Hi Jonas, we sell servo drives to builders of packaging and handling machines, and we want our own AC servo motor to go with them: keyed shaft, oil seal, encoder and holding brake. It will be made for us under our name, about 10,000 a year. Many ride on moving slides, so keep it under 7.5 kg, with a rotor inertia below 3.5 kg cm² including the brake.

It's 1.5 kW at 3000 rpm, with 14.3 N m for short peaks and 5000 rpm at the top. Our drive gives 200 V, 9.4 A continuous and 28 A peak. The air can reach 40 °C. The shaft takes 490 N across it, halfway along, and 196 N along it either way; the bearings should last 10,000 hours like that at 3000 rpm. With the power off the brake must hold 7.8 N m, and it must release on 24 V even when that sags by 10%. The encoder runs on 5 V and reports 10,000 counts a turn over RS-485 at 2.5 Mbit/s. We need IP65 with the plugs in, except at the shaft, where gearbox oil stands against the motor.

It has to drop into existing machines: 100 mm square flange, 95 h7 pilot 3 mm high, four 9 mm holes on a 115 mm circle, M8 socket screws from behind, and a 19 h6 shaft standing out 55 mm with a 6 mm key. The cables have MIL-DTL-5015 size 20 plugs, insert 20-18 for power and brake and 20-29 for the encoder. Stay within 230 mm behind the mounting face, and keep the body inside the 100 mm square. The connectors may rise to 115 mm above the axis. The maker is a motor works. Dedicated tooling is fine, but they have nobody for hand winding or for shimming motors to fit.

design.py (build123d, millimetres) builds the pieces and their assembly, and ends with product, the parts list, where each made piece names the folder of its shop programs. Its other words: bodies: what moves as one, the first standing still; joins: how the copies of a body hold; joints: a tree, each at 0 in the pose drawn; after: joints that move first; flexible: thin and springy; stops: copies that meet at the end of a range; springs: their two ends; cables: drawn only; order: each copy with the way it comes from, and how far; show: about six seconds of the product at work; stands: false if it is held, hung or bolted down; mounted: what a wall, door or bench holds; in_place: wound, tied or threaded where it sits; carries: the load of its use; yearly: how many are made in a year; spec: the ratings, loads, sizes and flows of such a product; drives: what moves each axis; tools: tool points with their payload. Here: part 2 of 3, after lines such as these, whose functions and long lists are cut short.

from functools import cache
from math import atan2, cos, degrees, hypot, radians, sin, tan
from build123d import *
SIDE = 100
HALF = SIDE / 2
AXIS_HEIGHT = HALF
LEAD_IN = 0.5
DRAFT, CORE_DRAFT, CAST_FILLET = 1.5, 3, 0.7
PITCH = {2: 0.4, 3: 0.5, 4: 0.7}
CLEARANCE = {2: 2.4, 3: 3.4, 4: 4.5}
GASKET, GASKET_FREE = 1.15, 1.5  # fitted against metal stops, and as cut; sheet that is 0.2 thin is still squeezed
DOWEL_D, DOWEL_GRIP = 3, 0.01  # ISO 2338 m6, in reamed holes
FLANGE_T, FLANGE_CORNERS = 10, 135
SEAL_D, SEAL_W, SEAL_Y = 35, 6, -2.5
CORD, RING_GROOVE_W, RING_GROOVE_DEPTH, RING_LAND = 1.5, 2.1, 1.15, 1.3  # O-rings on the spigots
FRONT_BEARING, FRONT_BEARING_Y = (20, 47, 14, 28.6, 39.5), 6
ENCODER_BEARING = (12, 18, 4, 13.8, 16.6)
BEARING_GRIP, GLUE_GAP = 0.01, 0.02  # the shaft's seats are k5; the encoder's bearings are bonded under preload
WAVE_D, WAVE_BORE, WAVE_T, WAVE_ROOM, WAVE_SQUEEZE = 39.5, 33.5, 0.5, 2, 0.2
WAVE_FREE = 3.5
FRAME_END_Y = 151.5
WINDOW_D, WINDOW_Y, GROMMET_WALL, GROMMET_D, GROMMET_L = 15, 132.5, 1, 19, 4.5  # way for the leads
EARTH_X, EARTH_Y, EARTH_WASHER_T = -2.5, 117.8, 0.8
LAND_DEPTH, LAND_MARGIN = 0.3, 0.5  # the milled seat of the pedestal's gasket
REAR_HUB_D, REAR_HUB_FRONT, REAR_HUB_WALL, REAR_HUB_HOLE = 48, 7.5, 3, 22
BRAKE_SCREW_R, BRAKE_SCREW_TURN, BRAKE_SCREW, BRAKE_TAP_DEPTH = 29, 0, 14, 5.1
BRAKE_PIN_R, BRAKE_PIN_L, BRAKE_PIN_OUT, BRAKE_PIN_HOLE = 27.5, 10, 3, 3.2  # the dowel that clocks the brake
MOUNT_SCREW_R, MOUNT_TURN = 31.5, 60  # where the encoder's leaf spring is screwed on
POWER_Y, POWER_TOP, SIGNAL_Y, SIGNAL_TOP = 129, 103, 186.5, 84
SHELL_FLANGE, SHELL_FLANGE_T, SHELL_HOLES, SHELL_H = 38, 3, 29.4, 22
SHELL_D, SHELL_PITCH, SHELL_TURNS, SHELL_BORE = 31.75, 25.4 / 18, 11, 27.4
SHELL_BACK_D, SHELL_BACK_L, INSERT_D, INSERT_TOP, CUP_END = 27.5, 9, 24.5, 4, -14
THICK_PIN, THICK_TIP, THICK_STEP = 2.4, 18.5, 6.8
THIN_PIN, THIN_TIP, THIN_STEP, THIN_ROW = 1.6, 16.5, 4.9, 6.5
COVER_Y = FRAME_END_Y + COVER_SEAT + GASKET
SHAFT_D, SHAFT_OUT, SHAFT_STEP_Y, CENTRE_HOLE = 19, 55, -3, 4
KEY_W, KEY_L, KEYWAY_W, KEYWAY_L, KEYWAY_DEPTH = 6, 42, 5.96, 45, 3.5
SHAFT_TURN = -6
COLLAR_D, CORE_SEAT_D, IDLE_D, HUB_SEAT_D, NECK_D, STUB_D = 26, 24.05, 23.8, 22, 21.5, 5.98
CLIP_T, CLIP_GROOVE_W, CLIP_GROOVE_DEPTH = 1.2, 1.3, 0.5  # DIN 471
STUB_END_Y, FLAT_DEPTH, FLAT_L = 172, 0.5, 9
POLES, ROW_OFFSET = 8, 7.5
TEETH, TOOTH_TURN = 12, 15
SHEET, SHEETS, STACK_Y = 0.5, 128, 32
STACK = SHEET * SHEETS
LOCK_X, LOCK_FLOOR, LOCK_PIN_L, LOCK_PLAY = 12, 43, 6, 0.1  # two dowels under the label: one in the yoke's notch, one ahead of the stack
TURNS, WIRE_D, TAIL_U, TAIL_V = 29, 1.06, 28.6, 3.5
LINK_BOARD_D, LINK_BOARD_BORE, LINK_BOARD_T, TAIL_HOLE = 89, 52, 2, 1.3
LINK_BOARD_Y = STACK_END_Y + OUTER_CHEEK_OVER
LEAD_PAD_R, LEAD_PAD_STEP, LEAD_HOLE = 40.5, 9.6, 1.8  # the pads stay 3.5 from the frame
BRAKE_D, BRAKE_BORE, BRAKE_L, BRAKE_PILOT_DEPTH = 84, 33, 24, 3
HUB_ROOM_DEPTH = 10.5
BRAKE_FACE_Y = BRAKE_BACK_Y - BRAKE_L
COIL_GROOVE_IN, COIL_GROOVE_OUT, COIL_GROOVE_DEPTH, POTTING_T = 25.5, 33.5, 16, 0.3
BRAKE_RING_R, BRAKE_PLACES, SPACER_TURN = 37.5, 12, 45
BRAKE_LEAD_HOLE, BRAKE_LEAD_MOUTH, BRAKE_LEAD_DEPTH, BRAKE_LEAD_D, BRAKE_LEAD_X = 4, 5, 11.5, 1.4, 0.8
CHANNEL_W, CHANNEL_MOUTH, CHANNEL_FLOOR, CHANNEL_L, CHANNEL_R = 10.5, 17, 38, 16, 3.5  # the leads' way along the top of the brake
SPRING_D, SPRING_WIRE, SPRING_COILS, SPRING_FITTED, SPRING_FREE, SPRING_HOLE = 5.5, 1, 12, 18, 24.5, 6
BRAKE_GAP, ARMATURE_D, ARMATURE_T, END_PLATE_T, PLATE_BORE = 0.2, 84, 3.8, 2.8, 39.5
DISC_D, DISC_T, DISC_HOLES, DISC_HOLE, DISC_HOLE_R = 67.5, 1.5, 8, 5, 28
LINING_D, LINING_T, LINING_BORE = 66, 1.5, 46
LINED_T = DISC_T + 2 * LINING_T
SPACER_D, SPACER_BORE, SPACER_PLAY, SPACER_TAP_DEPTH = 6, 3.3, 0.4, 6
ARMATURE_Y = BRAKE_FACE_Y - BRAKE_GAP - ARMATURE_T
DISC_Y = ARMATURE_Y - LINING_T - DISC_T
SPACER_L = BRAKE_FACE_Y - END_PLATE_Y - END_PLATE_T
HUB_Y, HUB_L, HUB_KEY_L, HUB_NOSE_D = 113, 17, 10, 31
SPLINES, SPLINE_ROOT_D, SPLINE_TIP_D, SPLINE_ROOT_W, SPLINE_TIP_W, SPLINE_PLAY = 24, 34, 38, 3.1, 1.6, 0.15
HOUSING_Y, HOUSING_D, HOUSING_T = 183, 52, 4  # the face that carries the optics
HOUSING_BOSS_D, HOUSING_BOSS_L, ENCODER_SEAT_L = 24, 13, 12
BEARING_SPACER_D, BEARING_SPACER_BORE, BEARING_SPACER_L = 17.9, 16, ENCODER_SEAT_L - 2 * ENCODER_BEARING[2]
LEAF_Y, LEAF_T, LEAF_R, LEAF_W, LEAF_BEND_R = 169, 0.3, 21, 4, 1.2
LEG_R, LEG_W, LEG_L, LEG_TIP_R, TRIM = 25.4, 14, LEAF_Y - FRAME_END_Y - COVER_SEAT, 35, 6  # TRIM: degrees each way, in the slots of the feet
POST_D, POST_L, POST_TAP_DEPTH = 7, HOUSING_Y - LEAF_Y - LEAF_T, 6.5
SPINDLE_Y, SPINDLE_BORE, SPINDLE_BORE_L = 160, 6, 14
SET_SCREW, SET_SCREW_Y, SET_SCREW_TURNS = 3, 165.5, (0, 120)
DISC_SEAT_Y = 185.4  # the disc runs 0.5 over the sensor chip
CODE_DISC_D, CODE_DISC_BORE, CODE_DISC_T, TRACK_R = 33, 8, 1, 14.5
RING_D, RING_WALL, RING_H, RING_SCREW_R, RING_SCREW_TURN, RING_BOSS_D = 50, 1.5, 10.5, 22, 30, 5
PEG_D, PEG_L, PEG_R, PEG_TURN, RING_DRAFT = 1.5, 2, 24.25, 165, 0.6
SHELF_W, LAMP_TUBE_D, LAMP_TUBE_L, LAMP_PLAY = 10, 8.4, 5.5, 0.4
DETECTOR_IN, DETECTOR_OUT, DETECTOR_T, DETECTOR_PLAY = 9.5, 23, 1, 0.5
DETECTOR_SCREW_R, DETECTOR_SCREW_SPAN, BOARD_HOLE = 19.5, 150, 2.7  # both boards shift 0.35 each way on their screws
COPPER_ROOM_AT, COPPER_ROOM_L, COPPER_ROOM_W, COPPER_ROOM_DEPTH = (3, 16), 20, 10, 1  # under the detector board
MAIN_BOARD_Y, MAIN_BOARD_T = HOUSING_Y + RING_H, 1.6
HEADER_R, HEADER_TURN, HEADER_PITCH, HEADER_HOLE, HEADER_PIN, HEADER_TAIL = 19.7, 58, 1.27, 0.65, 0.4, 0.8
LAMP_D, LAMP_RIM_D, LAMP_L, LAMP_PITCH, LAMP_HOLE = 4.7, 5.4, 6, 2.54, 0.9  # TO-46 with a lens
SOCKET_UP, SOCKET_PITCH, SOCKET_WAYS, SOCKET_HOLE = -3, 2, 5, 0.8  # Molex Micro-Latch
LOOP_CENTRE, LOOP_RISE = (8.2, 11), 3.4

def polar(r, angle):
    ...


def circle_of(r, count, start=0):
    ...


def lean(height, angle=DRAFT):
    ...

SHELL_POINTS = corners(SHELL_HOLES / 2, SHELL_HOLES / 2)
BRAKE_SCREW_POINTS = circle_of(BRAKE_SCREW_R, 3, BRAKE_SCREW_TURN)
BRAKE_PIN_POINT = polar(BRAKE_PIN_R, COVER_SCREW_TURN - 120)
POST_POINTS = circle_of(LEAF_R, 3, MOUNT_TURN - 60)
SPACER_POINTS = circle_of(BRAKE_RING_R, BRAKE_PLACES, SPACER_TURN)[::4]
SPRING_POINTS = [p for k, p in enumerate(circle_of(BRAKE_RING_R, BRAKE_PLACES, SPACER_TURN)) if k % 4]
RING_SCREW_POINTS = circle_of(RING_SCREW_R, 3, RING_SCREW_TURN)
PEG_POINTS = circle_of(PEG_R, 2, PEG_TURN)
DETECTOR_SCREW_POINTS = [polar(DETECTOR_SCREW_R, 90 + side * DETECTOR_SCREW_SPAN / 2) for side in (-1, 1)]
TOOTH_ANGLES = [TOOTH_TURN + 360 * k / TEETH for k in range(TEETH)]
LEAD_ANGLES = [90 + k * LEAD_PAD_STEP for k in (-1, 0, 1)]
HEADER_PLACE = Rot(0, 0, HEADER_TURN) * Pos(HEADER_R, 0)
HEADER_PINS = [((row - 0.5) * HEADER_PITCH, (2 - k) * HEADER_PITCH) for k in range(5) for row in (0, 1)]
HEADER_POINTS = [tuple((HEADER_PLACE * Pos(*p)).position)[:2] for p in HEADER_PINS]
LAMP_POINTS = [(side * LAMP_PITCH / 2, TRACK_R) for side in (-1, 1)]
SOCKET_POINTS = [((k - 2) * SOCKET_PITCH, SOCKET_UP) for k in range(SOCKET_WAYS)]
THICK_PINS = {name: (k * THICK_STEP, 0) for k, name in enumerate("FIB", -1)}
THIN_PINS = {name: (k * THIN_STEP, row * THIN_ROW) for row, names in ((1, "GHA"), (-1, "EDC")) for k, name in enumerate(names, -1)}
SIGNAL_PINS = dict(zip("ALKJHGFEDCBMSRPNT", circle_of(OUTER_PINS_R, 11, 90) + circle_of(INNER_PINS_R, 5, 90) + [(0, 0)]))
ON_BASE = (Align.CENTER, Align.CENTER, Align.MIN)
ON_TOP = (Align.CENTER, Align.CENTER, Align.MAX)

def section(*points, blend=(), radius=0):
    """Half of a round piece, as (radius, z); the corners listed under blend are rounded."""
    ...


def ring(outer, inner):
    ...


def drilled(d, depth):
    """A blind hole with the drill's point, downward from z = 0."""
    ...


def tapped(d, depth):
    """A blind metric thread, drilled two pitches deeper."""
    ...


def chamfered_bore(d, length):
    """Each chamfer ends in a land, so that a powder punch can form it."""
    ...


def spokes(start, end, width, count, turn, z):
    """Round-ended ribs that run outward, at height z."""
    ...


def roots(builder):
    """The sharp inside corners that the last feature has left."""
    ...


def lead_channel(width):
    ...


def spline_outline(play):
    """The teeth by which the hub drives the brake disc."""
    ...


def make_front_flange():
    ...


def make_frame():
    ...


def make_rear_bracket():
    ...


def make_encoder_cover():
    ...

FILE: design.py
# Brake

@cache
def make_brake_body():
    """z = 0 is the pole face."""
    r, pilot, floor = BRAKE_D / 2, REAR_HUB_D / 2, BRAKE_L - BRAKE_PILOT_DEPTH
    with BuildPart() as body:
        revolve(section((PLATE_BORE / 2, 0), (r - LEAD_IN, 0), (r, LEAD_IN), (r, BRAKE_L - LEAD_IN), (r - LEAD_IN, BRAKE_L), (pilot + LEAD_IN, BRAKE_L),
                        (pilot, BRAKE_L - LEAD_IN), (pilot, floor), (BRAKE_BORE / 2, floor), (BRAKE_BORE / 2, HUB_ROOM_DEPTH), (PLATE_BORE / 2, HUB_ROOM_DEPTH)), Axis.Z)
        extrude(ring(2 * COIL_GROOVE_OUT, 2 * COIL_GROOVE_IN), COIL_GROOVE_DEPTH, mode=Mode.SUBTRACT)
        with Locations(*SPRING_POINTS):
            Cylinder(SPRING_HOLE / 2, SPRING_FITTED - BRAKE_GAP, align=ON_BASE, mode=Mode.SUBTRACT)
        with Locations(*[Location(p, (180, 0, 0)) for p in SPACER_POINTS]):
            add(tapped(3, SPACER_TAP_DEPTH), mode=Mode.SUBTRACT)
        with Locations(*[(*p, BRAKE_L) for p in BRAKE_SCREW_POINTS]):
            add(tapped(4, BRAKE_TAP_DEPTH), mode=Mode.SUBTRACT)
        with Locations((*BRAKE_PIN_POINT, BRAKE_L)):
            add(drilled(BRAKE_PIN_HOLE, BRAKE_PIN_OUT + 1), mode=Mode.SUBTRACT)
        extrude(lead_channel(CHANNEL_W), CHANNEL_L, mode=Mode.SUBTRACT)
        with Locations(Location((0, CHANNEL_FLOOR, BRAKE_LEAD_DEPTH), (-90, 0, 0))):
            CounterSinkHole(BRAKE_LEAD_HOLE / 2, BRAKE_LEAD_MOUTH / 2, CHANNEL_FLOOR - COIL_GROOVE_OUT + 1, 90)
    return body.part


@cache
def make_brake_coil():
    with BuildPart() as coil:
        extrude(ring(2 * (COIL_GROOVE_OUT - POTTING_T), 2 * (COIL_GROOVE_IN + POTTING_T)), COIL_GROOVE_DEPTH - 2 * POTTING_T)
    return coil.part


@cache
def make_potting():
    """The resin round the coil ends a little under the pole face; it also fills the hole round the two leads, and keeps them off the steel."""
    depth = COIL_GROOVE_DEPTH - POTTING_T
    way_out = Plane((0, COIL_GROOVE_OUT - 2 * POTTING_T, BRAKE_LEAD_DEPTH - POTTING_T), x_dir=(1, 0, 0), z_dir=(0, 1, 0))
    with BuildPart() as resin:
        extrude(ring(2 * COIL_GROOVE_OUT, 2 * COIL_GROOVE_IN), depth)
        with BuildSketch(way_out):
            Circle(BRAKE_LEAD_HOLE / 2)
        extrude(amount=CHANNEL_FLOOR - way_out.origin.Y)
        with Locations((0, 0, POTTING_T)):
            add(make_brake_coil(), mode=Mode.SUBTRACT)
        with BuildSketch(way_out):
            SlotCenterToCenter(2 * BRAKE_LEAD_X, BRAKE_LEAD_D + 0.1)
        extrude(amount=CHANNEL_FLOOR, mode=Mode.SUBTRACT)
    return resin.part


@cache
def make_brake_spring():
    with BuildPart() as spring:
        extrude(ring(SPRING_D, SPRING_D - 2 * SPRING_WIRE), SPRING_FITTED)
    return spring.part


@cache
def make_armature():
    """Three notches slide on the spacers, which take its torque."""
    with BuildPart() as armature:
        with BuildSketch() as plate:
            add(ring(ARMATURE_D, PLATE_BORE))
            add(spokes(BRAKE_RING_R, BRAKE_D, SPACER_D + SPACER_PLAY, 3, SPACER_TURN, 0), mode=Mode.SUBTRACT)
            add(lead_channel(CHANNEL_MOUTH), mode=Mode.SUBTRACT)
            fillet([v for v in plate.vertices() if hypot(v.X, v.Y) > ARMATURE_D / 2 - 0.01 and abs(v.Y) > 0.01], 2)
        extrude(amount=ARMATURE_T)
    return armature.part


@cache
def make_end_plate():
    with BuildPart() as plate:
        with BuildSketch() as face:
            add(ring(BRAKE_D, PLATE_BORE))
            add(lead_channel(CHANNEL_MOUTH), mode=Mode.SUBTRACT)
            fillet([v for v in face.vertices() if hypot(v.X, v.Y) > BRAKE_D / 2 - 0.01 and abs(v.Y) > 0.01], 2)
        extrude(amount=END_PLATE_T)
        with Locations(*SPACER_POINTS):
            Hole(CLEARANCE[3] / 2)
    return plate.part


@cache
def make_brake_spacer():
    with BuildPart() as spacer:
        extrude(ring(SPACER_D, SPACER_BORE), SPACER_L)
        chamfer(spacer.edges().filter_by(GeomType.CIRCLE).group_by(SortBy.RADIUS)[-1], 0.3)
    return spacer.part


@cache
def make_brake_disc():
    with BuildPart() as disc:
        with BuildSketch():
            Circle(DISC_D / 2)
            add(spline_outline(SPLINE_PLAY), mode=Mode.SUBTRACT)
            with PolarLocations(DISC_HOLE_R, DISC_HOLES):
                Circle(DISC_HOLE / 2, mode=Mode.SUBTRACT)
        extrude(amount=DISC_T)
    return disc.part


@cache
def make_lining():
    """Moulded on both sides of the disc and through its holes, then faced as one: neither sheet nor glue counts toward the brake's gap."""
    with BuildPart() as lining:
        with BuildSketch(Plane.XY, Plane.XY.offset(LINING_T + DISC_T)):
            add(ring(LINING_D, LINING_BORE))
        extrude(amount=LINING_T)
        with PolarLocations(DISC_HOLE_R, DISC_HOLES):
            Cylinder(DISC_HOLE / 2, LINED_T, align=ON_BASE)
    return lining.part


def hub_bore(d):
    """The bore with its keyway to DIN 6885."""
    with BuildSketch() as bore:
        Circle(d / 2)
        Rectangle(KEY_W + 0.03, HUB_SEAT_D / 2 + KEY_W - KEYWAY_DEPTH + 0.3, align=(Align.CENTER, Align.MIN))
    return bore.sketch


HUB_BORE = HUB_SEAT_D + 0.03


@cache
def make_brake_hub():
    """The coned nose of its teeth centres the released disc."""
    nose, r = HUB_NOSE_D / 2, SPLINE_TIP_D / 2 + 1
    with BuildPart() as hub:
        extrude(spline_outline(0), HUB_L)
        revolve(section((nose, HUB_L), (r, HUB_L + nose - r), (r, HUB_L)), Axis.Z, mode=Mode.SUBTRACT)
        extrude(hub_bore(HUB_BORE), HUB_L, mode=Mode.SUBTRACT)
        add(chamfered_bore(HUB_BORE, HUB_L), mode=Mode.SUBTRACT)
    return hub.part


# Encoder

@cache
def copper_room():
    """Keeps the housing off the tracks and vias on the detector board's underside."""
    with BuildPart() as room:
        with BuildSketch():
            with Locations(COPPER_ROOM_AT):
                SlotOverall(COPPER_ROOM_L, COPPER_ROOM_W)
        extrude(amount=-COPPER_ROOM_DEPTH, taper=CORE_DRAFT)
        fillet(room.edges().group_by(Axis.Z)[0], CAST_FILLET)
    return room.part


@cache
def make_encoder_housing():
    """z = 0 is the face that carries the optics; three posts reach down to the leaf spring."""
    seat, floor = (ENCODER_BEARING[1] + GLUE_GAP) / 2, -ENCODER_SEAT_L
    with BuildPart() as housing:
        with BuildSketch():
            Circle(HOUSING_D / 2)
        extrude(amount=-HOUSING_T, taper=CORE_DRAFT)
        with BuildSketch():
            Circle(HOUSING_BOSS_D / 2)
        extrude(amount=-HOUSING_BOSS_L, taper=CORE_DRAFT)
        fillet(housing.edges(Select.NEW), 2 * CAST_FILLET)
        with Locations(*POST_POINTS):
            Cone(POST_D / 2, POST_D / 2 + lean(POST_L), POST_L, align=ON_TOP)
        fillet(roots(housing), CAST_FILLET)
        with Locations(*[Location((*p, -POST_L), (180, 0, 0)) for p in POST_POINTS]):
            add(tapped(3, POST_TAP_DEPTH), mode=Mode.SUBTRACT)
        revolve(section((0, 0), (seat + 0.3, 0), (seat, -0.3), (seat, floor), (ENCODER_BEARING[4] / 2, floor), (ENCODER_BEARING[4] / 2, -HOUSING_BOSS_L),
                        (0, -HOUSING_BOSS_L)), Axis.Z, mode=Mode.SUBTRACT)
        # window under the pin header's solder joints
        with BuildSketch():
            with Locations(HEADER_PLACE):
                RectangleRounded(4.5, 8.5, 1.5)
        extrude(amount=-HOUSING_T, taper=CORE_DRAFT, mode=Mode.SUBTRACT)
        add(copper_room(), mode=Mode.SUBTRACT)
        with Locations(*RING_SCREW_POINTS, *DETECTOR_SCREW_POINTS):
            Cylinder(2 / 2, HOUSING_T, align=ON_TOP, mode=Mode.SUBTRACT)
        with Locations(*PEG_POINTS):
            Cylinder(PEG_D / 2 + 0.05, HOUSING_T, align=ON_TOP, mode=Mode.SUBTRACT)
    return housing.part


@cache
def leaf_ring():
    """The flat middle of the leaf spring, up to the bends of its legs."""
    with BuildSketch() as flat:
        Circle(LEAF_R + LEAF_W / 2)
        with PolarLocations(0, 3, MOUNT_TURN):
            Rectangle(LEG_R - LEAF_BEND_R, LEG_W, align=(Align.MIN, Align.CENTER))
        Circle(LEAF_R - LEAF_W / 2, mode=Mode.SUBTRACT)
        with Locations(*POST_POINTS):
            Circle(POST_D / 2)
        fillet([v for v in flat.vertices() if abs(abs(hypot(v.X, v.Y) - LEAF_R) - LEAF_W / 2) < 0.01 and abs(v.Y) > 0.01], 1)
        with Locations(*POST_POINTS):
            Circle(CLEARANCE[3] / 2, mode=Mode.SUBTRACT)
    return flat.sketch


HEEL_R = LEG_R + LEAF_T + LEAF_BEND_R


@cache
def leaf_foot():
    with BuildSketch() as foot:
        with Locations((HEEL_R, 0)):
            Rectangle(LEG_TIP_R - HEEL_R, LEG_W, align=(Align.MIN, Align.CENTER))
        fillet(foot.vertices().group_by(Axis.X)[-1], 2)
        SlotArc(Edge.make_three_point_arc(*[polar(MOUNT_SCREW_R, a) for a in (-TRIM, 0, TRIM)]), CLEARANCE[3], mode=Mode.SUBTRACT)
    return foot.sketch


@cache
def make_leaf_spring():
    """Gives 16 N/mm along the shaft and 240 across it, against 300 N m/rad in turning: 0.35 of growth and end play put 6 N on the
    encoder's bearings, and 0.03 of run-out 7 N. Its thin stainless legs keep the bracket's heat off the encoder."""
    knee, sole = LEG_R - LEAF_BEND_R, -LEG_L
    with BuildPart() as leg:
        with BuildSketch(Plane.XZ) as side:
            Polygon((knee - 1, 0), (LEG_R, 0), (LEG_R, sole), (HEEL_R + 1, sole), (HEEL_R + 1, sole + LEAF_T), (LEG_R + LEAF_T, sole + LEAF_T),
                    (LEG_R + LEAF_T, LEAF_T), (knee - 1, LEAF_T), align=None)
            for x, z, radius in ((LEG_R, 0, LEAF_BEND_R), (LEG_R + LEAF_T, LEAF_T, LEAF_BEND_R + LEAF_T),
                                 (LEG_R + LEAF_T, sole + LEAF_T, LEAF_BEND_R), (LEG_R, sole, LEAF_BEND_R + LEAF_T)):
                fillet(side.vertices().sort_by_distance((x, z, 0))[0], radius)
        extrude(amount=LEG_W / 2, both=True)
        extrude(Plane.XY.offset(sole) * leaf_foot(), LEAF_T)
    with BuildPart() as leaf:
        extrude(leaf_ring(), LEAF_T)
        with PolarLocations(0, 3, MOUNT_TURN):
            add(leg.part)
    return leaf.part


@cache
def make_bearing_spacer():
    """Stands between the outer rings, so that the rear bearing has a stop and sets the disc's gap."""
    with BuildPart() as spacer:
        extrude(ring(BEARING_SPACER_D, BEARING_SPACER_BORE), BEARING_SPACER_L)
    return spacer.part


JOURNAL_R, DISC_FLANGE_R = (ENCODER_BEARING[0] - GLUE_GAP) / 2, ENCODER_BEARING[3] / 2
DISC_SPIGOT_R = CODE_DISC_BORE / 2 - 0.1
SPINDLE = [(r, y - HOUSING_Y) for r, y in (
    (JOURNAL_R - 0.3, SPINDLE_Y), (JOURNAL_R, SPINDLE_Y + 0.3), (JOURNAL_R, HOUSING_Y), (DISC_FLANGE_R, HOUSING_Y), (DISC_FLANGE_R, DISC_SEAT_Y),
    (DISC_SPIGOT_R, DISC_SEAT_Y), (DISC_SPIGOT_R, DISC_SEAT_Y + 1.5), (DISC_SPIGOT_R - 0.3, DISC_SEAT_Y + 1.8))]


@cache
def make_encoder_shaft():
    """The disc is centred under a microscope and bonded to the flange, with its index in line with the screw that bears on the stub's flat."""
    with BuildPart() as spindle:
        revolve(section((0, SPINDLE[0][1]), *SPINDLE, (0, SPINDLE[-1][1])), Axis.Z)
        with Locations(Plane.XY.offset(SPINDLE[0][1]).reverse()):
            add(drilled(SPINDLE_BORE, SPINDLE_BORE_L), mode=Mode.SUBTRACT)
            CounterSinkHole(SPINDLE_BORE / 2, SPINDLE_BORE / 2 + LEAD_IN, 1, 90)
        with Locations(*[Rot(0, 0, turn) * Location((0, 0, SET_SCREW_Y - HOUSING_Y), (-90, 0, 0)) for turn in SET_SCREW_TURNS]):
            Cylinder(3 / 2, DISC_FLANGE_R, align=ON_BASE, mode=Mode.SUBTRACT)
    return spindle.part


@cache
def make_dust_ring():
    """Shuts the optics in between housing and main board, and holds the lamp over the track."""
    r, thinner = RING_D / 2, lean(RING_H, RING_DRAFT)
    with BuildPart() as dust_ring:
        revolve(section((r - RING_WALL + thinner, 0), (r, 0), (r + thinner, RING_H), (r - RING_WALL, RING_H)), Axis.Z)
        with BuildPart():
            extrude(spokes(RING_SCREW_R, r, RING_BOSS_D, 3, RING_SCREW_TURN, 0), RING_H, taper=-RING_DRAFT)
            Cylinder(r - RING_WALL / 3, RING_H, align=ON_BASE, mode=Mode.INTERSECT)
        with Locations(*RING_SCREW_POINTS):
            Cone(CLEARANCE[2] / 2 + thinner, CLEARANCE[2] / 2, RING_H, align=ON_BASE, mode=Mode.SUBTRACT)
        with BuildSketch(Plane.XY.offset(RING_H)):
            with Locations((0, r)):
                SlotCenterToCenter(2 * (r - TRACK_R), SHELF_W, rotation=90)
            Circle(r - RING_WALL / 2, mode=Mode.INTERSECT)
        extrude(amount=-RING_WALL)
        with Locations((0, TRACK_R, RING_H)):
            Cone(LAMP_TUBE_D / 2 - 0.1, LAMP_TUBE_D / 2, LAMP_TUBE_L, align=ON_TOP)
            Cone(LAMP_D / 2 + LAMP_PLAY, LAMP_D / 2 + LAMP_PLAY + 0.1, LAMP_TUBE_L, align=ON_TOP, mode=Mode.SUBTRACT)
            Cylinder(LAMP_RIM_D / 2 + LAMP_PLAY, 0.6, align=ON_TOP, mode=Mode.SUBTRACT)
        with Locations(*PEG_POINTS):
            Cylinder(PEG_D / 2 - 0.1, PEG_L, align=ON_TOP)
    return dust_ring.part


@cache
def detector_outline():
    with BuildSketch() as outline:
        add(ring(2 * DETECTOR_OUT, 2 * DETECTOR_IN))
        split(bisect_by=Plane.XZ, keep=Keep.BOTTOM)
        add(spokes(RING_SCREW_R, RING_D / 2, RING_BOSS_D + 2 * DETECTOR_PLAY, 3, RING_SCREW_TURN, 0), mode=Mode.SUBTRACT)
        fillet([v for v in outline.vertices() if min(abs(hypot(v.X, v.Y) - r) for r in (DETECTOR_IN, DETECTOR_OUT)) < 0.01], 0.6)
    return outline.sketch


@cache
def make_detector_board():
    """Its screws lie outside the disc, so that it is trimmed on its signals while the disc turns."""
    with BuildPart() as board:
        extrude(detector_outline(), DETECTOR_T)
        with Locations(*DETECTOR_SCREW_POINTS):
            Hole(BOARD_HOLE / 2)
        with Locations(*HEADER_POINTS):
            Hole(HEADER_HOLE / 2)
    return board.part


@cache
def make_encoder_board():
    with BuildPart() as board:
        Cylinder(RING_D / 2, MAIN_BOARD_T, align=ON_BASE)
        for points, d in ((RING_SCREW_POINTS, BOARD_HOLE), (HEADER_POINTS, HEADER_HOLE), (LAMP_POINTS, LAMP_HOLE), (SOCKET_POINTS, SOCKET_HOLE)):
            with Locations(*points):
                Hole(d / 2)
    return board.part


# Bought parts

def make_screw(d, length, head, across, key, depth):
    """A screw under that head; key is the hexagon's size, or 0 for a cross recess."""
    top = head[-1][1]
    with BuildPart() as screw:
        revolve(section((0, -length), (0.38 * d, -length), (d / 2, 0.12 * d - length), (d / 2, 0), (across / 2, 0), *head, (0, top), blend=(5,) * (not key),
                        radius=0.45 * d), Axis.Z)
        with BuildSketch(Plane.XY.offset(top)):
            if key:
                RegularPolygon(key / 2, 6, major_radius=False)
            else:
                Rectangle(d, d / 4)
                Rectangle(d / 4, d)
        extrude(amount=-depth, mode=Mode.SUBTRACT)
    return screw.part


@cache
def make_cap_screw(d, length):
    across, key = {3: (5.5, 2.5), 4: (7, 3)}[d]
    return make_screw(d, length, [(across / 2, 0.9 * d), (across / 2 - 0.1 * d, d)], across, key, 0.55 * d)


@cache
def make_pan_screw(d, length):
    across = {2: 4, 3: 5.6}[d]
    return make_screw(d, length, [(across / 2, 0.8 * d)], across, 0, 0.5 * d)


@cache
def make_button_screw(length):
    return make_screw(3, length, [(2.85, 0.3), (2.3, 1.1), (1.3, 1.65)], 5.7, 2, 1.1)


@cache
def make_washer_screw():
    """Its washer is captive."""
    return make_screw(3, 6, [(3.5, 0.5), (2.75, 0.5), (2.75, 3.2), (2.45, 3.5)], 7, 2.5, 1.6)


@cache
def make_dowel(length):
    with BuildPart() as dowel:
        Cylinder((DOWEL_D + DOWEL_GRIP) / 2, length, align=ON_BASE)
        chamfer(dowel.edges().filter_by(GeomType.CIRCLE), 0.2)
    return dowel.part


@cache
def make_set_screw():
    with BuildPart() as screw:
        revolve(section((0, 0), (1.5, 0), (1.5, 0.36 - SET_SCREW), (1.15, -SET_SCREW), (0, -SET_SCREW)), Axis.Z)
        with BuildSketch():
            RegularPolygon(0.75, 6, major_radius=False)
        extrude(amount=-1.5, mode=Mode.SUBTRACT)
    return screw.part


def ball_track(bearing, play):
    _, _, width, top, bore = bearing
    with BuildPart() as track:
        with Locations((0, 0, width / 2)):
            Torus((top + bore) / 4, 0.36 * (bore - top) + play)
    return track.part


@cache
def make_inner_ring(bearing):
    bore, _, width, top, _ = bearing
    with BuildPart() as inner:
        extrude(ring(top, bore), width)
        chamfer(inner.edges().filter_by(GeomType.CIRCLE).group_by(SortBy.RADIUS)[0], width / 25)
        add(ball_track(bearing, 0.03), mode=Mode.SUBTRACT)
    return inner.part


@cache
def make_outer_ring(bearing):
    """With the balls and seals, which stand back from its faces."""
    _, outside, width, top, bore = bearing
    with BuildPart() as outer:
        extrude(ring(outside, bore), width)
        chamfer(outer.edges().filter_by(GeomType.CIRCLE).group_by(SortBy.RADIUS)[-1], width / 25)
        extrude(Plane.XY.offset(width / 20) * ring(bore, top + width / 25), 0.9 * width)
        add(ball_track(bearing, 0))
    return outer.part


@cache
def make_oil_seal():
    """Its rubber case is a little larger than the bore, and its lip a little smaller than the shaft.
    z = 0 is its back; the open side with the sprung lip faces out, toward the oil of the driven gearbox."""
    r, lip = SEAL_D / 2 + 0.1, FRONT_BEARING[0] / 2 - 0.2
    with BuildPart() as seal:
        revolve(section((r - 0.5, 0), (r, 0.5), (r, SEAL_W), (r - 1.5, SEAL_W), (r - 1.5, 2.4), (lip + 2.5, 2.4), (lip + 2.5, SEAL_W - 0.5),
                        (lip + 1, SEAL_W - 0.5), (lip, SEAL_W - 1.8), (lip + 1, 2), (lip, 0.4), (lip + 0.6, 0), (lip + 2, 1), (lip + 4, 1),
                        (lip + 4.7, 0)), Axis.Z)
    return seal.part


@cache
def make_o_ring(bore):
    with BuildPart() as o_ring:
        Torus((bore + CORD) / 2, CORD / 2)
    return o_ring.part


@cache
def make_circlip(d):
    groove = d / 2 - CLIP_GROOVE_DEPTH
    with BuildPart() as clip:
        with BuildSketch():
            with Locations((0.5, 0)):
                Circle(groove + 2.1)
            with Locations((-groove - 1.9, 2.4), (-groove - 1.9, -2.4)):
                Circle(2)
                Circle(1, mode=Mode.SUBTRACT)
            Circle(groove, mode=Mode.SUBTRACT)
            Rectangle(d, 1.2, align=(Align.MAX, Align.CENTER), mode=Mode.SUBTRACT)
        extrude(amount=CLIP_T)
    return clip.part


@cache
def make_wave_washer():
    """Three waves of 63 N/mm, which press on the outer ring with 95 N, at 1200 MPa."""
    swing, steps = WAVE_ROOM + WAVE_SQUEEZE - WAVE_T, 24
    heights = [swing * (1 + cos(radians(3 * 360 * k / steps))) / 2 for k in range(steps)]
    rims = [Edge.make_spline([Vector(*p, z) for p, z in zip(circle_of(d / 2, steps), heights)], periodic=True) for d in (WAVE_D, WAVE_BORE)]
    with BuildPart() as washer:
        add(Solid.extrude(Face.make_surface_from_curves(*rims), (0, 0, WAVE_T)))
    return washer.part


@cache
def make_hub_key():
    with BuildPart() as key:
        with BuildSketch():
            SlotOverall(HUB_KEY_L, KEY_W)
        extrude(amount=KEY_W)
    return key.part


@cache
def make_code_disc():
    with BuildPart() as disc:
        extrude(ring(CODE_DISC_D, CODE_DISC_BORE), CODE_DISC_T)
    return disc.part


@cache
def make_lamp():
    with BuildPart() as lamp:
        revolve(section((0, 0), (LAMP_RIM_D / 2, 0), (LAMP_RIM_D / 2, 0.3), (LAMP_D / 2, 0.3), (LAMP_D / 2, LAMP_L), (0, LAMP_L), blend=(4,), radius=1.8), Axis.Z)
        with GridLocations(LAMP_PITCH, 0, 2, 1):
            Box(0.5, 0.5, 2.6, align=ON_TOP)
    return lamp.part


@cache
def make_pin_header():
    with BuildPart() as header:
        with BuildSketch():
            Rectangle(3.4, 5 * HEADER_PITCH)
            with Locations(*HEADER_PINS):
                Rectangle(HEADER_PIN, HEADER_PIN, mode=Mode.SUBTRACT)
        extrude(amount=RING_H - DETECTOR_T)
    return header.part


@cache
def make_header_pin():
    with BuildPart() as pin:
        Box(HEADER_PIN, HEADER_PIN, RING_H + MAIN_BOARD_T + 2 * HEADER_TAIL, align=ON_BASE)
    return pin.part


PLUG_W, PLUG_T, PLUG_L, SOCKET_T = 10.8, 3.8, 6.8, 4.8


def plug_body(play):
    """The plug's housing, with a rib that keys it."""
    with BuildPart() as body:
        with Locations((0, 1.25 + PLUG_L / 2, SOCKET_T / 2)):
            Box(PLUG_W + play, PLUG_L, PLUG_T + play)
        with Locations((3, 1.25 + PLUG_L / 2, SOCKET_T - 0.5)):
            Box(1 + play, PLUG_L, 1)
    return body.part

@cache
def make_socket():
    with BuildPart() as socket:
        with Locations((0, 2.35)):
            Box(12, 7.3, SOCKET_T, align=ON_BASE)
        add(plug_body(-0.04), mode=Mode.SUBTRACT)
        with GridLocations(SOCKET_PITCH, 0, SOCKET_WAYS, 1):
            Box(0.5, 0.5, 3.4, align=ON_TOP)
    return socket.part


@cache
def make_plug():
    with BuildPart() as plug:
        add(plug_body(0))
    return plug.part


def make_insert(*groups):
    """The insulator, which a ridge holds in the shell; each group is a pin's diameter and its places."""
    r = INSERT_D / 2
    with BuildPart() as insert:
        revolve(section((0, -SHELL_BACK_L), (r, -SHELL_BACK_L), (r, 0), (r + 0.6, 0), (r + 0.6, 2), (r, 2), (r, INSERT_TOP), (0, INSERT_TOP)), Axis.Z)
        for d, places in groups:
            with Locations(*places.values()):
                Hole(d / 2)
    return insert.part


@cache
def make_power_insert():
    return make_insert((THICK_PIN, THICK_PINS), (THIN_PIN, THIN_PINS))


@cache
def make_encoder_insert():
    return make_insert((THIN_PIN, SIGNAL_PINS))


def make_receptacle():
    """The shell, from the underside of its flange."""
    crest, root, first = SHELL_D / 2, SHELL_D / 2 - 0.8, SHELL_H - 1 - SHELL_TURNS * SHELL_PITCH
    thread = [(r, first + (k + part) * SHELL_PITCH) for k in range(SHELL_TURNS) for r, part in ((root, 0.1), (crest, 0.45), (crest, 0.6), (root, 0.95))]
    with BuildPart() as receptacle:
        with BuildSketch():
            RectangleRounded(SHELL_FLANGE, SHELL_FLANGE, 4)
            with Locations(*SHELL_POINTS):
                Circle(1.6, mode=Mode.SUBTRACT)
        extrude(amount=SHELL_FLANGE_T)
        revolve(section((0, -SHELL_BACK_L), (SHELL_BACK_D / 2, -SHELL_BACK_L), (SHELL_BACK_D / 2, 1), (root, 1), *thread, (root, SHELL_H - 0.5),
                        (root - 0.5, SHELL_H), (SHELL_BORE / 2, SHELL_H), (SHELL_BORE / 2, INSERT_TOP), (0, INSERT_TOP)), Axis.Z)
        with Locations((0, SHELL_BORE / 2, INSERT_TOP)):
            Box(2, 2.2, SHELL_H - INSERT_TOP - 1, align=ON_BASE)
        add(make_insert(), mode=Mode.SUBTRACT)
    return receptacle.part


@cache
def make_contact(d, tip):
    """A pin with a collar above the insert and a solder cup below it."""
    cup = d / 2 + 0.5
    with BuildPart() as contact:
        revolve(section((0, CUP_END + 3), (cup - 0.3, CUP_END + 3), (cup - 0.3, CUP_END), (cup, CUP_END), (cup, -SHELL_BACK_L), (d / 2, -SHELL_BACK_L),
                        (d / 2, INSERT_TOP), (cup, INSERT_TOP), (d / 2, INSERT_TOP + 1), (d / 2, tip), (0, tip), blend=(9,), radius=0.45 * d), Axis.Z)
    return contact.part


LUG_T, LUG_REACH, LUG_H = 0.8, 6.2, 8


@cache
def make_earth_lug():
    with BuildPart() as lug:
        with BuildSketch():
            Circle(4)
            Rectangle(4, LUG_REACH - 1.7, align=(Align.CENTER, Align.MIN))
            Circle(2.15, mode=Mode.SUBTRACT)
        extrude(amount=LUG_T)
        with Locations((0, LUG_REACH - 2.1)):
            Box(4, LUG_T, LUG_H, align=ON_BASE)
        with BuildSketch(Plane.XY.offset(LUG_H / 2)):
            with Locations((0, LUG_REACH - 0.4)):
                SlotOverall(5, 3.2)
                SlotOverall(3.8, 2, mode=Mode.SUBTRACT)
        extrude(amount=LUG_H / 2)
    return lug.part


@cache
def make_lock_washer():
    """Its teeth cut through the anodising."""
    with BuildPart() as washer:
        with BuildSketch():
            add(ring(8, 4.3))
            with PolarLocations(4, 11):
                Rectangle(2, 0.4, mode=Mode.SUBTRACT)
        extrude(amount=EARTH_WASHER_T)
    return washer.part


@cache
def make_grommet():
    """The pedestal's floor holds its flange down."""
    r, bore = WINDOW_D / 2, WINDOW_D / 2 - GROMMET_WALL
    with BuildPart() as grommet:
        revolve(section((bore, GASKET_FREE), (GROMMET_D / 2, GASKET_FREE), (GROMMET_D / 2, 0), (r, 0), (r, -GROMMET_L), (bore, -GROMMET_L),
                        blend=(0, 5), radius=0.6), Axis.Z)
    return grommet.part


# Places

AXIS = Plane((0, 0, AXIS_HEIGHT), x_dir=(-1, 0, 0), z_dir=(0, 1, 0)).location
FLIP = Rot(180, 0, 0)


def at(y, turn=0, point=(0, 0)):
    """On the motor's axis at y, turned about it, and then set off to a point."""
    return AXIS * Pos(0, 0, y) * Rot(0, 0, turn) * Pos(*point)


def spot(y, point=(0, 0)):
    return list(at(y, 0, point).position)


LAND_Z = SIDE - LAND_DEPTH
PEDESTAL_PLACE = Pos(0, POWER_Y, LAND_Z + GASKET)
POWER_PLACE = Pos(0, POWER_Y, AXIS_HEIGHT + POWER_TOP - SHELL_H)
SIGNAL_PLACE = Pos(0, SIGNAL_Y, AXIS_HEIGHT + SIGNAL_TOP - SHELL_H)
SOCKET_PLACE = at(MAIN_BOARD_Y + MAIN_BOARD_T, 0, (0, SOCKET_UP))
SQUEEZE = (GASKET_FREE - GASKET) / 2
UNDER = Pos(0, 0, -GASKET - SQUEEZE)
SET_SCREW_SEATS = (STUB_D / 2 - FLAT_DEPTH, STUB_D / 2)
RING_MIDDLE = RING_LAND + RING_GROOVE_W / 2
MAGNET_PLACES = [(STACK_Y + row * STACK / 2, SHAFT_TURN + row * ROW_OFFSET + 360 * k / POLES) for row in (0, 1) for k in range(POLES)]
SHEET_YS = [STACK_Y + k * SHEET for k in range(SHEETS)]
ENCODER_BEARING_YS = [HOUSING_Y - ENCODER_SEAT_L, HOUSING_Y - ENCODER_BEARING[2]]

FRONT, REAR, UP, DOWN = [0, -1, 0], [0, 1, 0], [0, 0, 1], [0, 0, -1]


def copies(name, count, first=1):
    return [f"{name}-{k}" for k in range(first, first + count)]


def put(what, way, travel):
    return {"put": what if isinstance(what, list) else [what], "from": list(way), "travel": travel}


def outward(turn):
    x, up = polar(1, turn)
    return [-x, 0, up]


def made(folder, material, finish):
    return {"folder": folder, "material": material, "finish": finish}


def bought(name, material, finish, grams):
    return {"bought": name, "material": material, "finish": finish, "grams": grams}


def screw(name):
    return {"bought": name, "finish": "blackened steel"}


def cup(place, point):
    """Where a lead is soldered into a contact."""
    return ["housing", list((place * Pos(*point, CUP_END)).position), UP]


def phase_lead(angle, pin, colour):
    """From the connection board, along the channel in the brake, and up through the grommet."""
    (x, up), bend, rise = polar(LEAD_PAD_R, angle), 7.5, WINDOW_Y - 2
    return {"d": 2.2, "finish": f"{colour} plastic", "through": [
        ["housing", spot(LINK_BOARD_Y + LINK_BOARD_T, (x, up)), REAR], ["housing", spot(rise - bend, (0.38 * x, LEAD_PAD_R)), REAR],
        ["housing", spot(rise, (0.38 * x, LEAD_PAD_R + bend)), UP], cup(POWER_PLACE, THICK_PINS[pin])]}


def brake_lead(x, pin):
    y = BRAKE_FACE_Y + BRAKE_LEAD_DEPTH
    return {"d": BRAKE_LEAD_D, "finish": "yellow plastic", "through": [
        ["housing", spot(y, (x, COIL_GROOVE_OUT - POTTING_T)), UP], ["housing", spot(y, (x, HALF)), UP], cup(POWER_PLACE, THIN_PINS[pin])]}


def earth_lead(x, pin):
    return {"d": 1.8, "finish": "green plastic", "through": [
        ["housing", [EARTH_X + x, EARTH_Y + LUG_REACH - 0.4, LAND_Z + EARTH_WASHER_T + LUG_H - 1], UP], cup(POWER_PLACE, THIN_PINS[pin])]}


def signal_lead(way, pin, colour):
    """One loop behind the main board lets the cover come off with the plug still in."""
    x, y = SOCKET_POINTS[way][0], MAIN_BOARD_Y + MAIN_BOARD_T + SOCKET_T / 2
    r, (across, up) = LOOP_CENTRE[0] - 0.55 * x, LOOP_CENTRE
    loop = [["housing", spot(y + LOOP_RISE * part, (across + polar(r, angle)[0], up + polar(r, angle)[1])), outward(angle - 90)]
            for angle, part in ((180, 0), (90, 0.1), (0, 0.55), (-90, 1), (-180, 1))]
    return {"d": 1, "finish": f"{colour} plastic", "through": [
        ["housing", spot(y, (x, SOCKET_UP + 1.25 + PLUG_L)), UP], *loop, ["housing", spot(y + LOOP_RISE, (across - r, RING_D / 2 - 2)), UP],
        cup(SIGNAL_PLACE, SIGNAL_PINS[pin])]}


TOOTH_SHEETS, YOKE_SHEETS = copies("Tooth lamination", SHEETS), copies("Yoke lamination", SHEETS)
BOBBINS, COILS, LINERS, MAGNETS = copies("Bobbin", TEETH), copies("Coil", TEETH), copies("Slot liner", TEETH), copies("Magnet", 2 * POLES)
SPRINGS, SPACERS = copies("Brake spring", len(SPRING_POINTS)), copies("Brake spacer", 3)
POWER_UNIT = ["Power receptacle-1", "Power insert-1", *copies("Phase contact", 3), *copies("Power contact", 6)]
SIGNAL_UNIT = ["Encoder receptacle-1", "Encoder insert-1", *copies("Signal contact", 17)]
HEADER_UNIT = ["Pin header-1", *copies("Header pin", len(HEADER_PINS))]
HEADER_NAME = "board stacking connector, 2 x 5 pins at 1.27, 1 A"
POWER_NAME = "receptacle MS3102A20-18P, conductive black plating, 9 pins, 23 A 500 V"
SIGNAL_NAME = "receptacle MS3102A20-29P, conductive black plating, 17 pins"
BLACK, SHELL_BLACK = "#1d1e20 paint", "#262624 paint"

product = {
    "name": "AC servo motor, 1.5 kW, with brake and encoder",
    "yearly": 10000,
    "pieces": {
        "Frame": made("frame", "aluminium 6063-T6", "black anodised"),
        "Front flange": made("front_flange", "aluminium A380", BLACK),
        "Rear bracket": made("rear_bracket", "aluminium A380", BLACK),
        "Encoder cover": made("encoder_cover", "aluminium A380", SHELL_BLACK),
        "Pedestal": made("pedestal", "aluminium A380", SHELL_BLACK),
        "Label": made("label", "PET", "#d4d4d0 plastic"),
        "Cover gasket": made("cover_gasket", "rubber NBR", "black rubber"),
        "Pedestal gasket": made("pedestal_gasket", "rubber NBR", "black rubber"),
        "Receptacle gasket": made("receptacle_gasket", "rubber NBR", "black rubber"),
        "Shaft": made("shaft", "steel C45", "steel"),
        "Key": made("key", "steel C45", "steel"),
        "Rotor core": made("rotor_core", "sintered steel", "steel"),
        "Balance ring": made("balance_ring", "brass C260", "brass"),
        "Bearing retainer": made("bearing_retainer", "structural steel S355", "zinc steel"),
        "Tooth lamination": made("tooth_lamination", "electrical steel M400-50A", "steel"),
        "Yoke lamination": made("yoke_lamination", "electrical steel M400-50A", "steel"),
        "Bobbin": made("bobbin", "PPS-GF40", "#e9e4d4 plastic"),
        "Slot liner": {**made("slot_liner", "PET film faced with aramid paper, class F", "#e6dcc0 plastic"), "flexible": True},
        "Connection board": made("connection_board", "FR4", "green plastic"),
        "Brake body": made("brake_body", "mild steel S235", "zinc steel"),
        "Brake spring": made("brake_spring", "spring steel", "steel"),
        "Armature": made("armature", "steel DC01", "blackened steel"),
        "End plate": made("end_plate", "steel DC01", "blackened steel"),
        "Brake spacer": made("brake_spacer", "free-cutting steel 11SMnPb30", "zinc steel"),
        "Brake disc": made("brake_disc", "stainless steel 430", "stainless steel"),
        "Lining": made("lining", "bakelite", "#6b5640 plastic"),
        "Brake hub": made("brake_hub", "sintered steel", "steel"),
        "Encoder housing": made("encoder_housing", "aluminium A380", "aluminium"),
        "Encoder shaft": made("encoder_shaft", "stainless steel 303", "stainless steel"),
        "Leaf spring": {**made("leaf_spring", "stainless spring steel 301", "stainless steel"), "flexible": True},
        "Bearing spacer": made("bearing_spacer", "aluminium 6061-T6", "aluminium"),
        "Dust ring": made("dust_ring", "PBT-GF30", "black plastic"),
        "Detector board": made("detector_board", "FR4", "green plastic"),
        "Encoder board": made("encoder_board", "FR4", "green plastic"),
        "Coil": bought(f"enamelled copper winding wire {WIRE_D} mm, grade 2, class F, {TURNS} turns, 9.4 A", "copper", "copper", 39),
        "Brake coil": bought("enamelled copper winding wire 0.335 mm, 825 turns, taped, 24 V 0.81 A", "copper", "copper", 121),
        "Potting": bought("epoxy potting resin, class F", "epoxy", "black plastic", 2.9),
        "Magnet": bought("neodymium arc magnet N42SH, 15 x 32 x 3.8", "NdFeB", "nickel", 11.3),
        "Magnet wrap": bought("glass-fibre banding tape with epoxy, 0.2 thick", "glass fibre", "#c9b877 plastic", 3.5),
        "Front bearing inner": {"bought": "BEARING 6204", "grams": 30},
        "Front bearing outer": {"bought": "BEARING 6204", "grams": 80},
        "Rear bearing inner": {"bought": "BEARING 6203", "grams": 18},
        "Rear bearing outer": {"bought": "BEARING 6203", "grams": 47},
        "Encoder bearing inner": bought("ball bearing 6701ZZ, 12 x 18 x 4", "bearing steel 100Cr6", "steel", 1.1),
        "Encoder bearing outer": bought("ball bearing 6701ZZ, 12 x 18 x 4", "bearing steel 100Cr6", "steel", 2),
        "Wave washer": {**bought(f"wave spring washer for a bearing of 40, {WAVE_D} x {WAVE_BORE} x {WAVE_T}, {WAVE_FREE} high when free, 95 N at {WAVE_ROOM}",
                                 "spring steel", "blackened steel", 1.35), "flexible": True},
        "Bearing circlip": {**bought("circlip DIN 471 20 x 1.2", "spring steel", "blackened steel", 1.3), "flexible": True},
        "Hub circlip": {**bought("circlip DIN 471 22 x 1.2", "spring steel", "blackened steel", 1.5), "flexible": True},
        "Hub key": bought("parallel key DIN 6885 A 6 x 6 x 10", "steel C45", "steel", 2.5),
        "Oil seal": bought("shaft seal TC 20 x 35 x 6, NBR", "rubber NBR", "black rubber", 7),
        "Front O-ring": {"bought": "ORING 89x1.5"},
        "Rear O-ring": {"bought": "ORING 88x1.5"},
        "Stator pin": {"bought": f"ISO2338 {DOWEL_D}x{LOCK_PIN_L}"},
        "Brake pin": {"bought": f"ISO2338 {DOWEL_D}x{BRAKE_PIN_L}"},
        "Code disc": bought("glass code disc 33 mm, 2500 lines, index and commutation tracks", "glass", "clear", 2),
        "Encoder LED": bought("collimated point-source infrared LED for encoders, TO-46 with lens, 850 nm, 50 mA", "glass", "clear", 0.3),
        "Pin header": bought(HEADER_NAME, "PBT-GF30", "black plastic", 0.3),
        "Header pin": bought(HEADER_NAME, "phosphor bronze", "gold", 0.02),
        "Socket": bought("socket Molex Micro-Latch 53254-0570, 5 ways, 105 C", "PA6", "white plastic", 0.4),
        "Plug": bought("plug Molex Micro-Latch 51065-0500, 5 ways, 105 C", "PA6", "white plastic", 0.3),
        "Power receptacle": bought(POWER_NAME, "aluminium A380", "black zinc", 21),
        "Power insert": bought(POWER_NAME, "bakelite", "black plastic", 9),
        "Phase contact": bought(POWER_NAME, "brass C360", "gold", 1.3),
        "Power contact": bought(POWER_NAME, "brass C360", "gold", 0.6),
        "Encoder receptacle": bought(SIGNAL_NAME, "aluminium A380", "black zinc", 21),
        "Encoder insert": bought(SIGNAL_NAME, "bakelite", "black plastic", 9),
        "Signal contact": bought(SIGNAL_NAME, "brass C360", "gold", 0.6),
        "Earth lug": bought("earth ring terminal M4, bent, for 4 mm2", "copper", "tin", 0.7),
        "Earth washer": bought("serrated lock washer DIN 6798 A 4.3", "spring steel", "zinc steel", 0.15),
        "Grommet": bought("open top-hat grommet for a hole of 15, bore 13", "silicone", "black rubber", 0.4),
        "Warning sign": bought("self-adhesive warning sign ISO 7010 W017, hot surface, 20 wide", "PET", "yellow plastic", 0.02),
        "Flange screw": screw("ISO4762 M4x16"),
        "Bracket screw": screw("ISO4762 M4x16"),
        "Brake screw": screw("ISO4762 M4x14"),
        "Cover screw": screw("ISO4762 M3x25"),
        "Pedestal screw": screw("ISO4762 M3x10"),
        "Retainer screw": screw("ISO4762 M3x8"),
        "Housing screw": screw("ISO4762 M3x6"),
        "Mount screw": {**bought("socket screw M3x6 with captive washer", "steel", "blackened steel", 0.8), "threads": [
            {"male": True, "d": 3, "pitch": PITCH[3], "from": [0, 0, 0], "to": [0, 0, -6]}]},
        "Receptacle screw": screw("ISO7045 M3x10"),
        "End plate screw": screw("ISO7380 M3x16"),
        "Set screw": screw("ISO4026 M3x3"),
        "Earth screw": {"bought": "ISO4762 M4x6", "finish": "zinc steel"},
        "Detector screw": {"bought": "ISO7045 M2x5", "finish": "zinc steel"},
        "Board screw": {"bought": "ISO7045 M2x16", "finish": "zinc steel"},
    },
    "bodies": {
        "housing": ["Frame-1"],
        "rotor": ["Shaft-1", "Key-1", *copies("Rotor core", 2), *MAGNETS, "Magnet wrap-1", *copies("Balance ring", 2), "Front bearing inner-1",
                  "Rear bearing inner-1", "Bearing circlip-1", "Brake hub-1", "Hub key-1", "Hub circlip-1", *copies("Set screw", 2),
                  "Encoder shaft-1", *copies("Encoder bearing inner", 2), "Code disc-1"],
        "armature": ["Armature-1"],
        "brake disc": ["Brake disc-1", "Lining-1"],
    },
    "joins": [
        # the teeth are bonded sheet to sheet, the yoke is laser-welded and shrunk over them, and the frame is shrunk over the yoke and pinned
        *[[a, b, "glue"] for a, b in zip(TOOTH_SHEETS[1:], TOOTH_SHEETS)],
        *[[a, b, "weld"] for a, b in zip(YOKE_SHEETS[1:], YOKE_SHEETS)],
        # the wound stator is also dipped in class F varnish, which bonds tenons, bobbins and turns and isn't drawn
        *[[a, b, "press"] for a, b in zip(TOOTH_SHEETS, YOKE_SHEETS)],
        *[[a, "Frame-1", "press"] for a in YOKE_SHEETS],
        *[[pin, "Frame-1", "press"] for pin in copies("Stator pin", 2)],
        *[[liner, bobbin, "glue"] for liner, bobbin in zip(LINERS, BOBBINS)],
        *[[coil, bobbin, "linked"] for coil, bobbin in zip(COILS, BOBBINS)],
        *[[coil, "Connection board-1", "solder"] for coil in COILS],
        *[[name, "Shaft-1", "press"] for name in (*copies("Rotor core", 2), *copies("Balance ring", 2), "Front bearing inner-1", "Rear bearing inner-1")],
        # the keys are a transition fit, h9 in P9, and a hub covers each in use
        *[[name, "Shaft-1", "press"] for name in ("Key-1", "Hub key-1")],
        *[[name, "Shaft-1", "snap"] for name in ("Bearing circlip-1", "Hub circlip-1")],
        *[[magnet, f"Rotor core-{k // POLES + 1}", "glue"] for k, magnet in enumerate(MAGNETS)],
        *[["Magnet wrap-1", magnet, "glue"] for magnet in MAGNETS],
        ["Oil seal-1", "Front flange-1", "press"],
        ["Potting-1", "Brake body-1", "glue"], ["Brake coil-1", "Potting-1", "glue"],
        ["Lining-1", "Brake disc-1", "overmould"], ["Brake pin-1", "Rear bracket-1", "press"],
        *[[name, "Encoder housing-1", "glue"] for name in copies("Encoder bearing outer", 2)],
        *[[name, "Encoder shaft-1", "glue"] for name in copies("Encoder bearing inner", 2)],
        ["Code disc-1", "Encoder shaft-1", "glue"],
        *[[pin, "Detector board-1", "solder"] for pin in HEADER_UNIT[1:]],
        *[[name, "Encoder board-1", "solder"] for name in (*HEADER_UNIT[1:], "Encoder LED-1", "Socket-1")],
        ["Plug-1", "Socket-1", "press"],  # held by its contacts and the friction lock of its housing
        ["Label-1", "Frame-1", "glue"], ["Warning sign-1", "Frame-1", "glue"], ["Pedestal gasket-1", "Pedestal-1", "glue"],  # all are self-adhesive
    ],
    "joints": [
        {"name": "brake", "type": "slide", "on": "housing", "moves": "armature", "at": spot(ARMATURE_Y), "axis": REAR, "range": [0, BRAKE_GAP]},
        {"name": "shaft", "type": "hinge", "on": "housing", "moves": "rotor", "at": spot(0), "axis": FRONT, "after": {"brake": BRAKE_GAP}},
        {"name": "disc float", "type": "slide", "on": "rotor", "moves": "brake disc", "at": spot(DISC_Y), "axis": REAR, "range": [0, BRAKE_GAP],
         "after": {"brake": BRAKE_GAP}},
    ],
    "stops": [
        {"joint": "brake", "at": 0, "between": ["Armature-1", "Lining-1"]},
        {"joint": "brake", "at": BRAKE_GAP, "between": ["Armature-1", "Brake body-1"]},
        {"joint": "disc float", "at": 0, "between": ["Lining-1", "End plate-1"]},
        {"joint": "disc float", "at": BRAKE_GAP, "between": ["Lining-1", "Armature-1"]},
    ],
    # nine springs of 60 N on two faces, at a mean radius of 28.3 and a friction of 0.4, hold 12.2 N m; the rating of 7.8 needs a friction of 0.26
    # spacers, armature and faced lining set the gap to 0.14 to 0.26; against the springs' 540 N the coil pulls 930 N when hot and at 21.6 V,
    # 740 N at the widest new gap, and 610 N when wear has opened it to 0.3
    "springs": [{"copy": name, "from": ["armature", spot(BRAKE_FACE_Y - BRAKE_GAP, p)], "to": ["housing", spot(BRAKE_FACE_Y - BRAKE_GAP + SPRING_FITTED, p)]}
                for name, p in zip(SPRINGS, SPRING_POINTS)],
    # no gearing: warm, the winding gives 5.3 N m at 9.4 A and 14.6 at 28 A; rated torque up to 3000 rpm, and 182 V of back voltage at the top speed of 5000
    "drives": [{"joint": "shaft", "by": ["Tooth lamination-32", "Magnet-1"], "rated": 4.77, "peak": 14.3, "speed": 30000, "brake": True}],
    "tools": [{"on": "Shaft-1", "at": spot(-SHAFT_OUT / 2), "payload_kg": 50}],  # the payload is the rated 490 N across the shaft
    "carries": [{"on": ["Shaft-1"], "newtons": 490}],
    # Supply rails. Fuses and overload trip are in the separate drive, whose stop circuit cuts the phases and then the relay of the brake's own supply:
    #   phases  200 V, 9.4 A rated and 28 A peak: power pins F, I, B; three leads of 1.5 mm2 to the connection board; four coils a phase, in star
    #   brake   24 V, 0.81 A, either polarity: power pins G, H; two leads to the brake coil
    #   earth   power pins D, E; two leads to the lug on the frame; castings and receptacle shells are bonded to it by bare faces and screws
    #   encoder 5 V, 0.1 A: signal pins H (5 V), G (0 V), K and L (RS-485 pair), J (frame); five leads to the plug on the encoder board,
    #           which feeds the LED, and the detector board through the pin header
    # the pedestal's leads are 30 longer and lie folded in it, so that the receptacle lifts out for soldering; each cup has a shrink sleeve
    "cables": [
        *[phase_lead(*lead) for lead in zip(LEAD_ANGLES, "FIB", ("red", "white", "black"))],
        brake_lead(BRAKE_LEAD_X, "G"), brake_lead(-BRAKE_LEAD_X, "H"),
        earth_lead(-0.9, "E"), earth_lead(0.9, "D"),
        *[signal_lead(way, *lead) for way, lead in enumerate(zip("LKGHJ", ("purple", "blue", "black", "red", "green")))],
    ],
    # every screw but the earth screw is set with thread-locking compound, which isn't drawn
    # the magnets are clocked to the keyways, and so to the stub's flat, within 2 degrees
    "order": [
        {"group": "teeth", "steps": [{"put": TOOTH_SHEETS[:1]}, *[put(name, REAR, 5) for name in TOOTH_SHEETS[1:]]]},
        {"group": "yoke", "steps": [{"put": YOKE_SHEETS[:1]}, *[put(name, REAR, 5) for name in YOKE_SHEETS[1:]]]},
        *[{"group": f"pole {k}", "steps": [{"put": [bobbin]}, {"put": [coil], "in_place": "wound"}, put(liner, FRONT, 85)]}
          for k, (bobbin, coil, liner) in enumerate(zip(BOBBINS, COILS, LINERS), 1)],
        {"group": "stator", "steps": [
            {"put": ["@teeth"]},
            *[put(f"@pole {k}", outward(turn), 20) for k, turn in enumerate(TOOTH_ANGLES, 1)],
            put("@yoke", FRONT, 80),  # warm, down to a stop of the fixture that carries the teeth
            put("Connection board-1", REAR, 10)]},
        {"group": "flange", "steps": [{"put": ["Front flange-1"]}, put("Front O-ring-1", REAR, 15)]},
        {"group": "rotor", "steps": [
            {"put": ["Shaft-1"]},
            *[put(name, REAR, 150) for name in ("Balance ring-1", "Rotor core-1", "Rotor core-2", "Balance ring-2")],
            *[put(name, outward(turn), 10) for name, (_, turn) in zip(MAGNETS, MAGNET_PLACES)],
            {"put": ["Magnet wrap-1"], "in_place": "wound"},
            put("Hub key-1", outward(90 + SHAFT_TURN), 20),
            put("Brake hub-1", REAR, 65),
            put("Hub circlip-1", REAR, 45),
            put("Bearing retainer-1", FRONT, 85),
            put(["Front bearing inner-1", "Front bearing outer-1"], FRONT, 80),
            put("Bearing circlip-1", FRONT, 65),
            put("@flange", FRONT, 80),
            put(copies("Retainer screw", 4), REAR, 15)]},
        {"group": "lined disc", "steps": [{"put": ["Brake disc-1"]}, put("Lining-1", REAR, 10)]},  # moulded on
        {"group": "brake", "steps": [
            {"put": ["Brake body-1"]},
            put("Brake coil-1", FRONT, 20),
            {"put": ["Potting-1"], "in_place": "poured"},
            put(SPRINGS, FRONT, 25),
            put("Armature-1", FRONT, 15),
            put(SPACERS, FRONT, 15),
            put("@lined disc", FRONT, 15),
            put("End plate-1", FRONT, 15),
            put(copies("End plate screw", 3), FRONT, 20)]},
        # the brake shuts the rear bearing and its wave washer in
        {"group": "bracket", "steps": [
            {"put": ["Rear bracket-1"]},
            put("Rear O-ring-1", FRONT, 15),
            put("Brake pin-1", FRONT, 15),
            put("Wave washer-1", FRONT, 20),
            put(["Rear bearing inner-1", "Rear bearing outer-1"], FRONT, 20),
            put("@brake", FRONT, 15),
            put(copies("Brake screw", 3), REAR, 25)]},
        {"group": "detector", "steps": [{"put": ["Detector board-1"]}, put(HEADER_UNIT, REAR, 10)]},
        {"group": "main board", "steps": [{"put": ["Encoder board-1"]}, put("Encoder LED-1", FRONT, 10), put("Socket-1", REAR, 10)]},
        {"group": "encoder", "steps": [
            {"put": ["Encoder housing-1"]},
            put("Leaf spring-1", FRONT, 10),
            put(copies("Housing screw", 3), FRONT, 20),
            put(["Encoder bearing inner-1", "Encoder bearing outer-1"], REAR, 16),
            put("Bearing spacer-1", REAR, 12),
            put(["Encoder bearing inner-2", "Encoder bearing outer-2"], REAR, 12),
            put("@detector", REAR, 10),
            put("Encoder shaft-1", REAR, 30),
            put("Code disc-1", REAR, 15),
            put(copies("Detector screw", 2), REAR, 15),  # tightened once the sensor is trimmed under a lamp
            put("Dust ring-1", REAR, 20),
            put("@main board", REAR, 15),
            put(copies("Board screw", 3), REAR, 25)]},
        {"group": "pedestal", "steps": [{"put": ["Pedestal-1"]}, put("Pedestal gasket-1", DOWN, 10)]},
        {"group": "cover", "steps": [
            {"put": ["Encoder cover-1"]},
            put("Receptacle gasket-2", UP, 10),
            put(SIGNAL_UNIT, UP, 25),
            put(copies("Receptacle screw", 4, 5), UP, 35)]},
        {"put": ["Frame-1"]},
        put("@stator", FRONT, 110),
        put(copies("Stator pin", 2), UP, 15),
        put("@rotor", FRONT, 175),
        put(copies("Flange screw", 4), FRONT, 25),
        # with the leads drawn up through the window and the brake released by 24 V, the disc finds the hub's teeth first;
        # then a sleeve through the bracket's hole presses the bearing's inner ring home
        put("@bracket", REAR, 70),
        put(copies("Bracket screw", 4), REAR, 25),
        put("Grommet-1", UP, 15),
        put("Earth washer-1", UP, 15),
        put("Earth lug-1", UP, 15),
        put("Earth screw-1", UP, 20),
        put("@pedestal", UP, 20),
        put(copies("Pedestal screw", 4), UP, 45),
        put("Receptacle gasket-1", UP, 10),
        put(POWER_UNIT, UP, 25),
        put(copies("Receptacle screw", 4), UP, 35),
        # the set screws are locked with the leaf spring at rest; the housing is then swung in the slots until its signals match the winding's voltage
        put("@encoder", REAR, 25),
        *[put(name, outward(90 + SHAFT_TURN + turn), 15) for name, turn in zip(copies("Set screw", 2), SET_SCREW_TURNS)],
        put(copies("Mount screw", 3), REAR, 50),
        put("Cover gasket-1", REAR, 50),
        {"put": ["Plug-1"], "path": [[0, 0, 7], [0, 20, 0]]},
        put("@cover", REAR, 50),
        put(copies("Cover screw", 3), REAR, 60),
        put("Oil seal-1", FRONT, 65),
        put("Key-1", outward(90 + SHAFT_TURN), 15),
        put("Label-1", UP, 10),
        put("Warning sign-1", UP, 10),
    ],
    "show": [
        {"move": {"brake": BRAKE_GAP}, "seconds": 0.3},
        {"move": {"disc float": BRAKE_GAP / 2}, "seconds": 0.1},
        {"move": {"shaft": 180}, "seconds": 1},
        {"move": {"shaft": -180}, "seconds": 1.4},
        {"move": {"shaft": 1080}, "seconds": 3},
        {"move": {"brake": 0, "disc float": 0}, "seconds": 0.3},
    ],
    "stands": False,
    "mounted": ["Front flange-1"],
    "spec": {"grams": 6500, "size": [SIDE, 262, AXIS_HEIGHT + POWER_TOP], "volts": 200, "watts": 1500, "ip": 65,
             "mates": [["Front flange-1", "PCD 115"]],
             "loads": [{"on": "Shaft-1", "newtons": 490, "way": DOWN, "at": spot(-SHAFT_OUT / 2)},
                       {"on": "Shaft-1", "newtons": 196, "way": REAR, "at": spot(-SHAFT_OUT)}, {"joint": "shaft", "newton_metres": 14.3}]},
}

if __name__ == "__main__":
    assembly = Compound(children=[
        at(FLANGE_T) * make_frame(),  # Frame-1
        at(0) * make_front_flange(),  # Front flange-1
        at(FRAME_END_Y) * make_rear_bracket(),  # Rear bracket-1
        at(COVER_Y) * make_encoder_cover(),  # Encoder cover-1
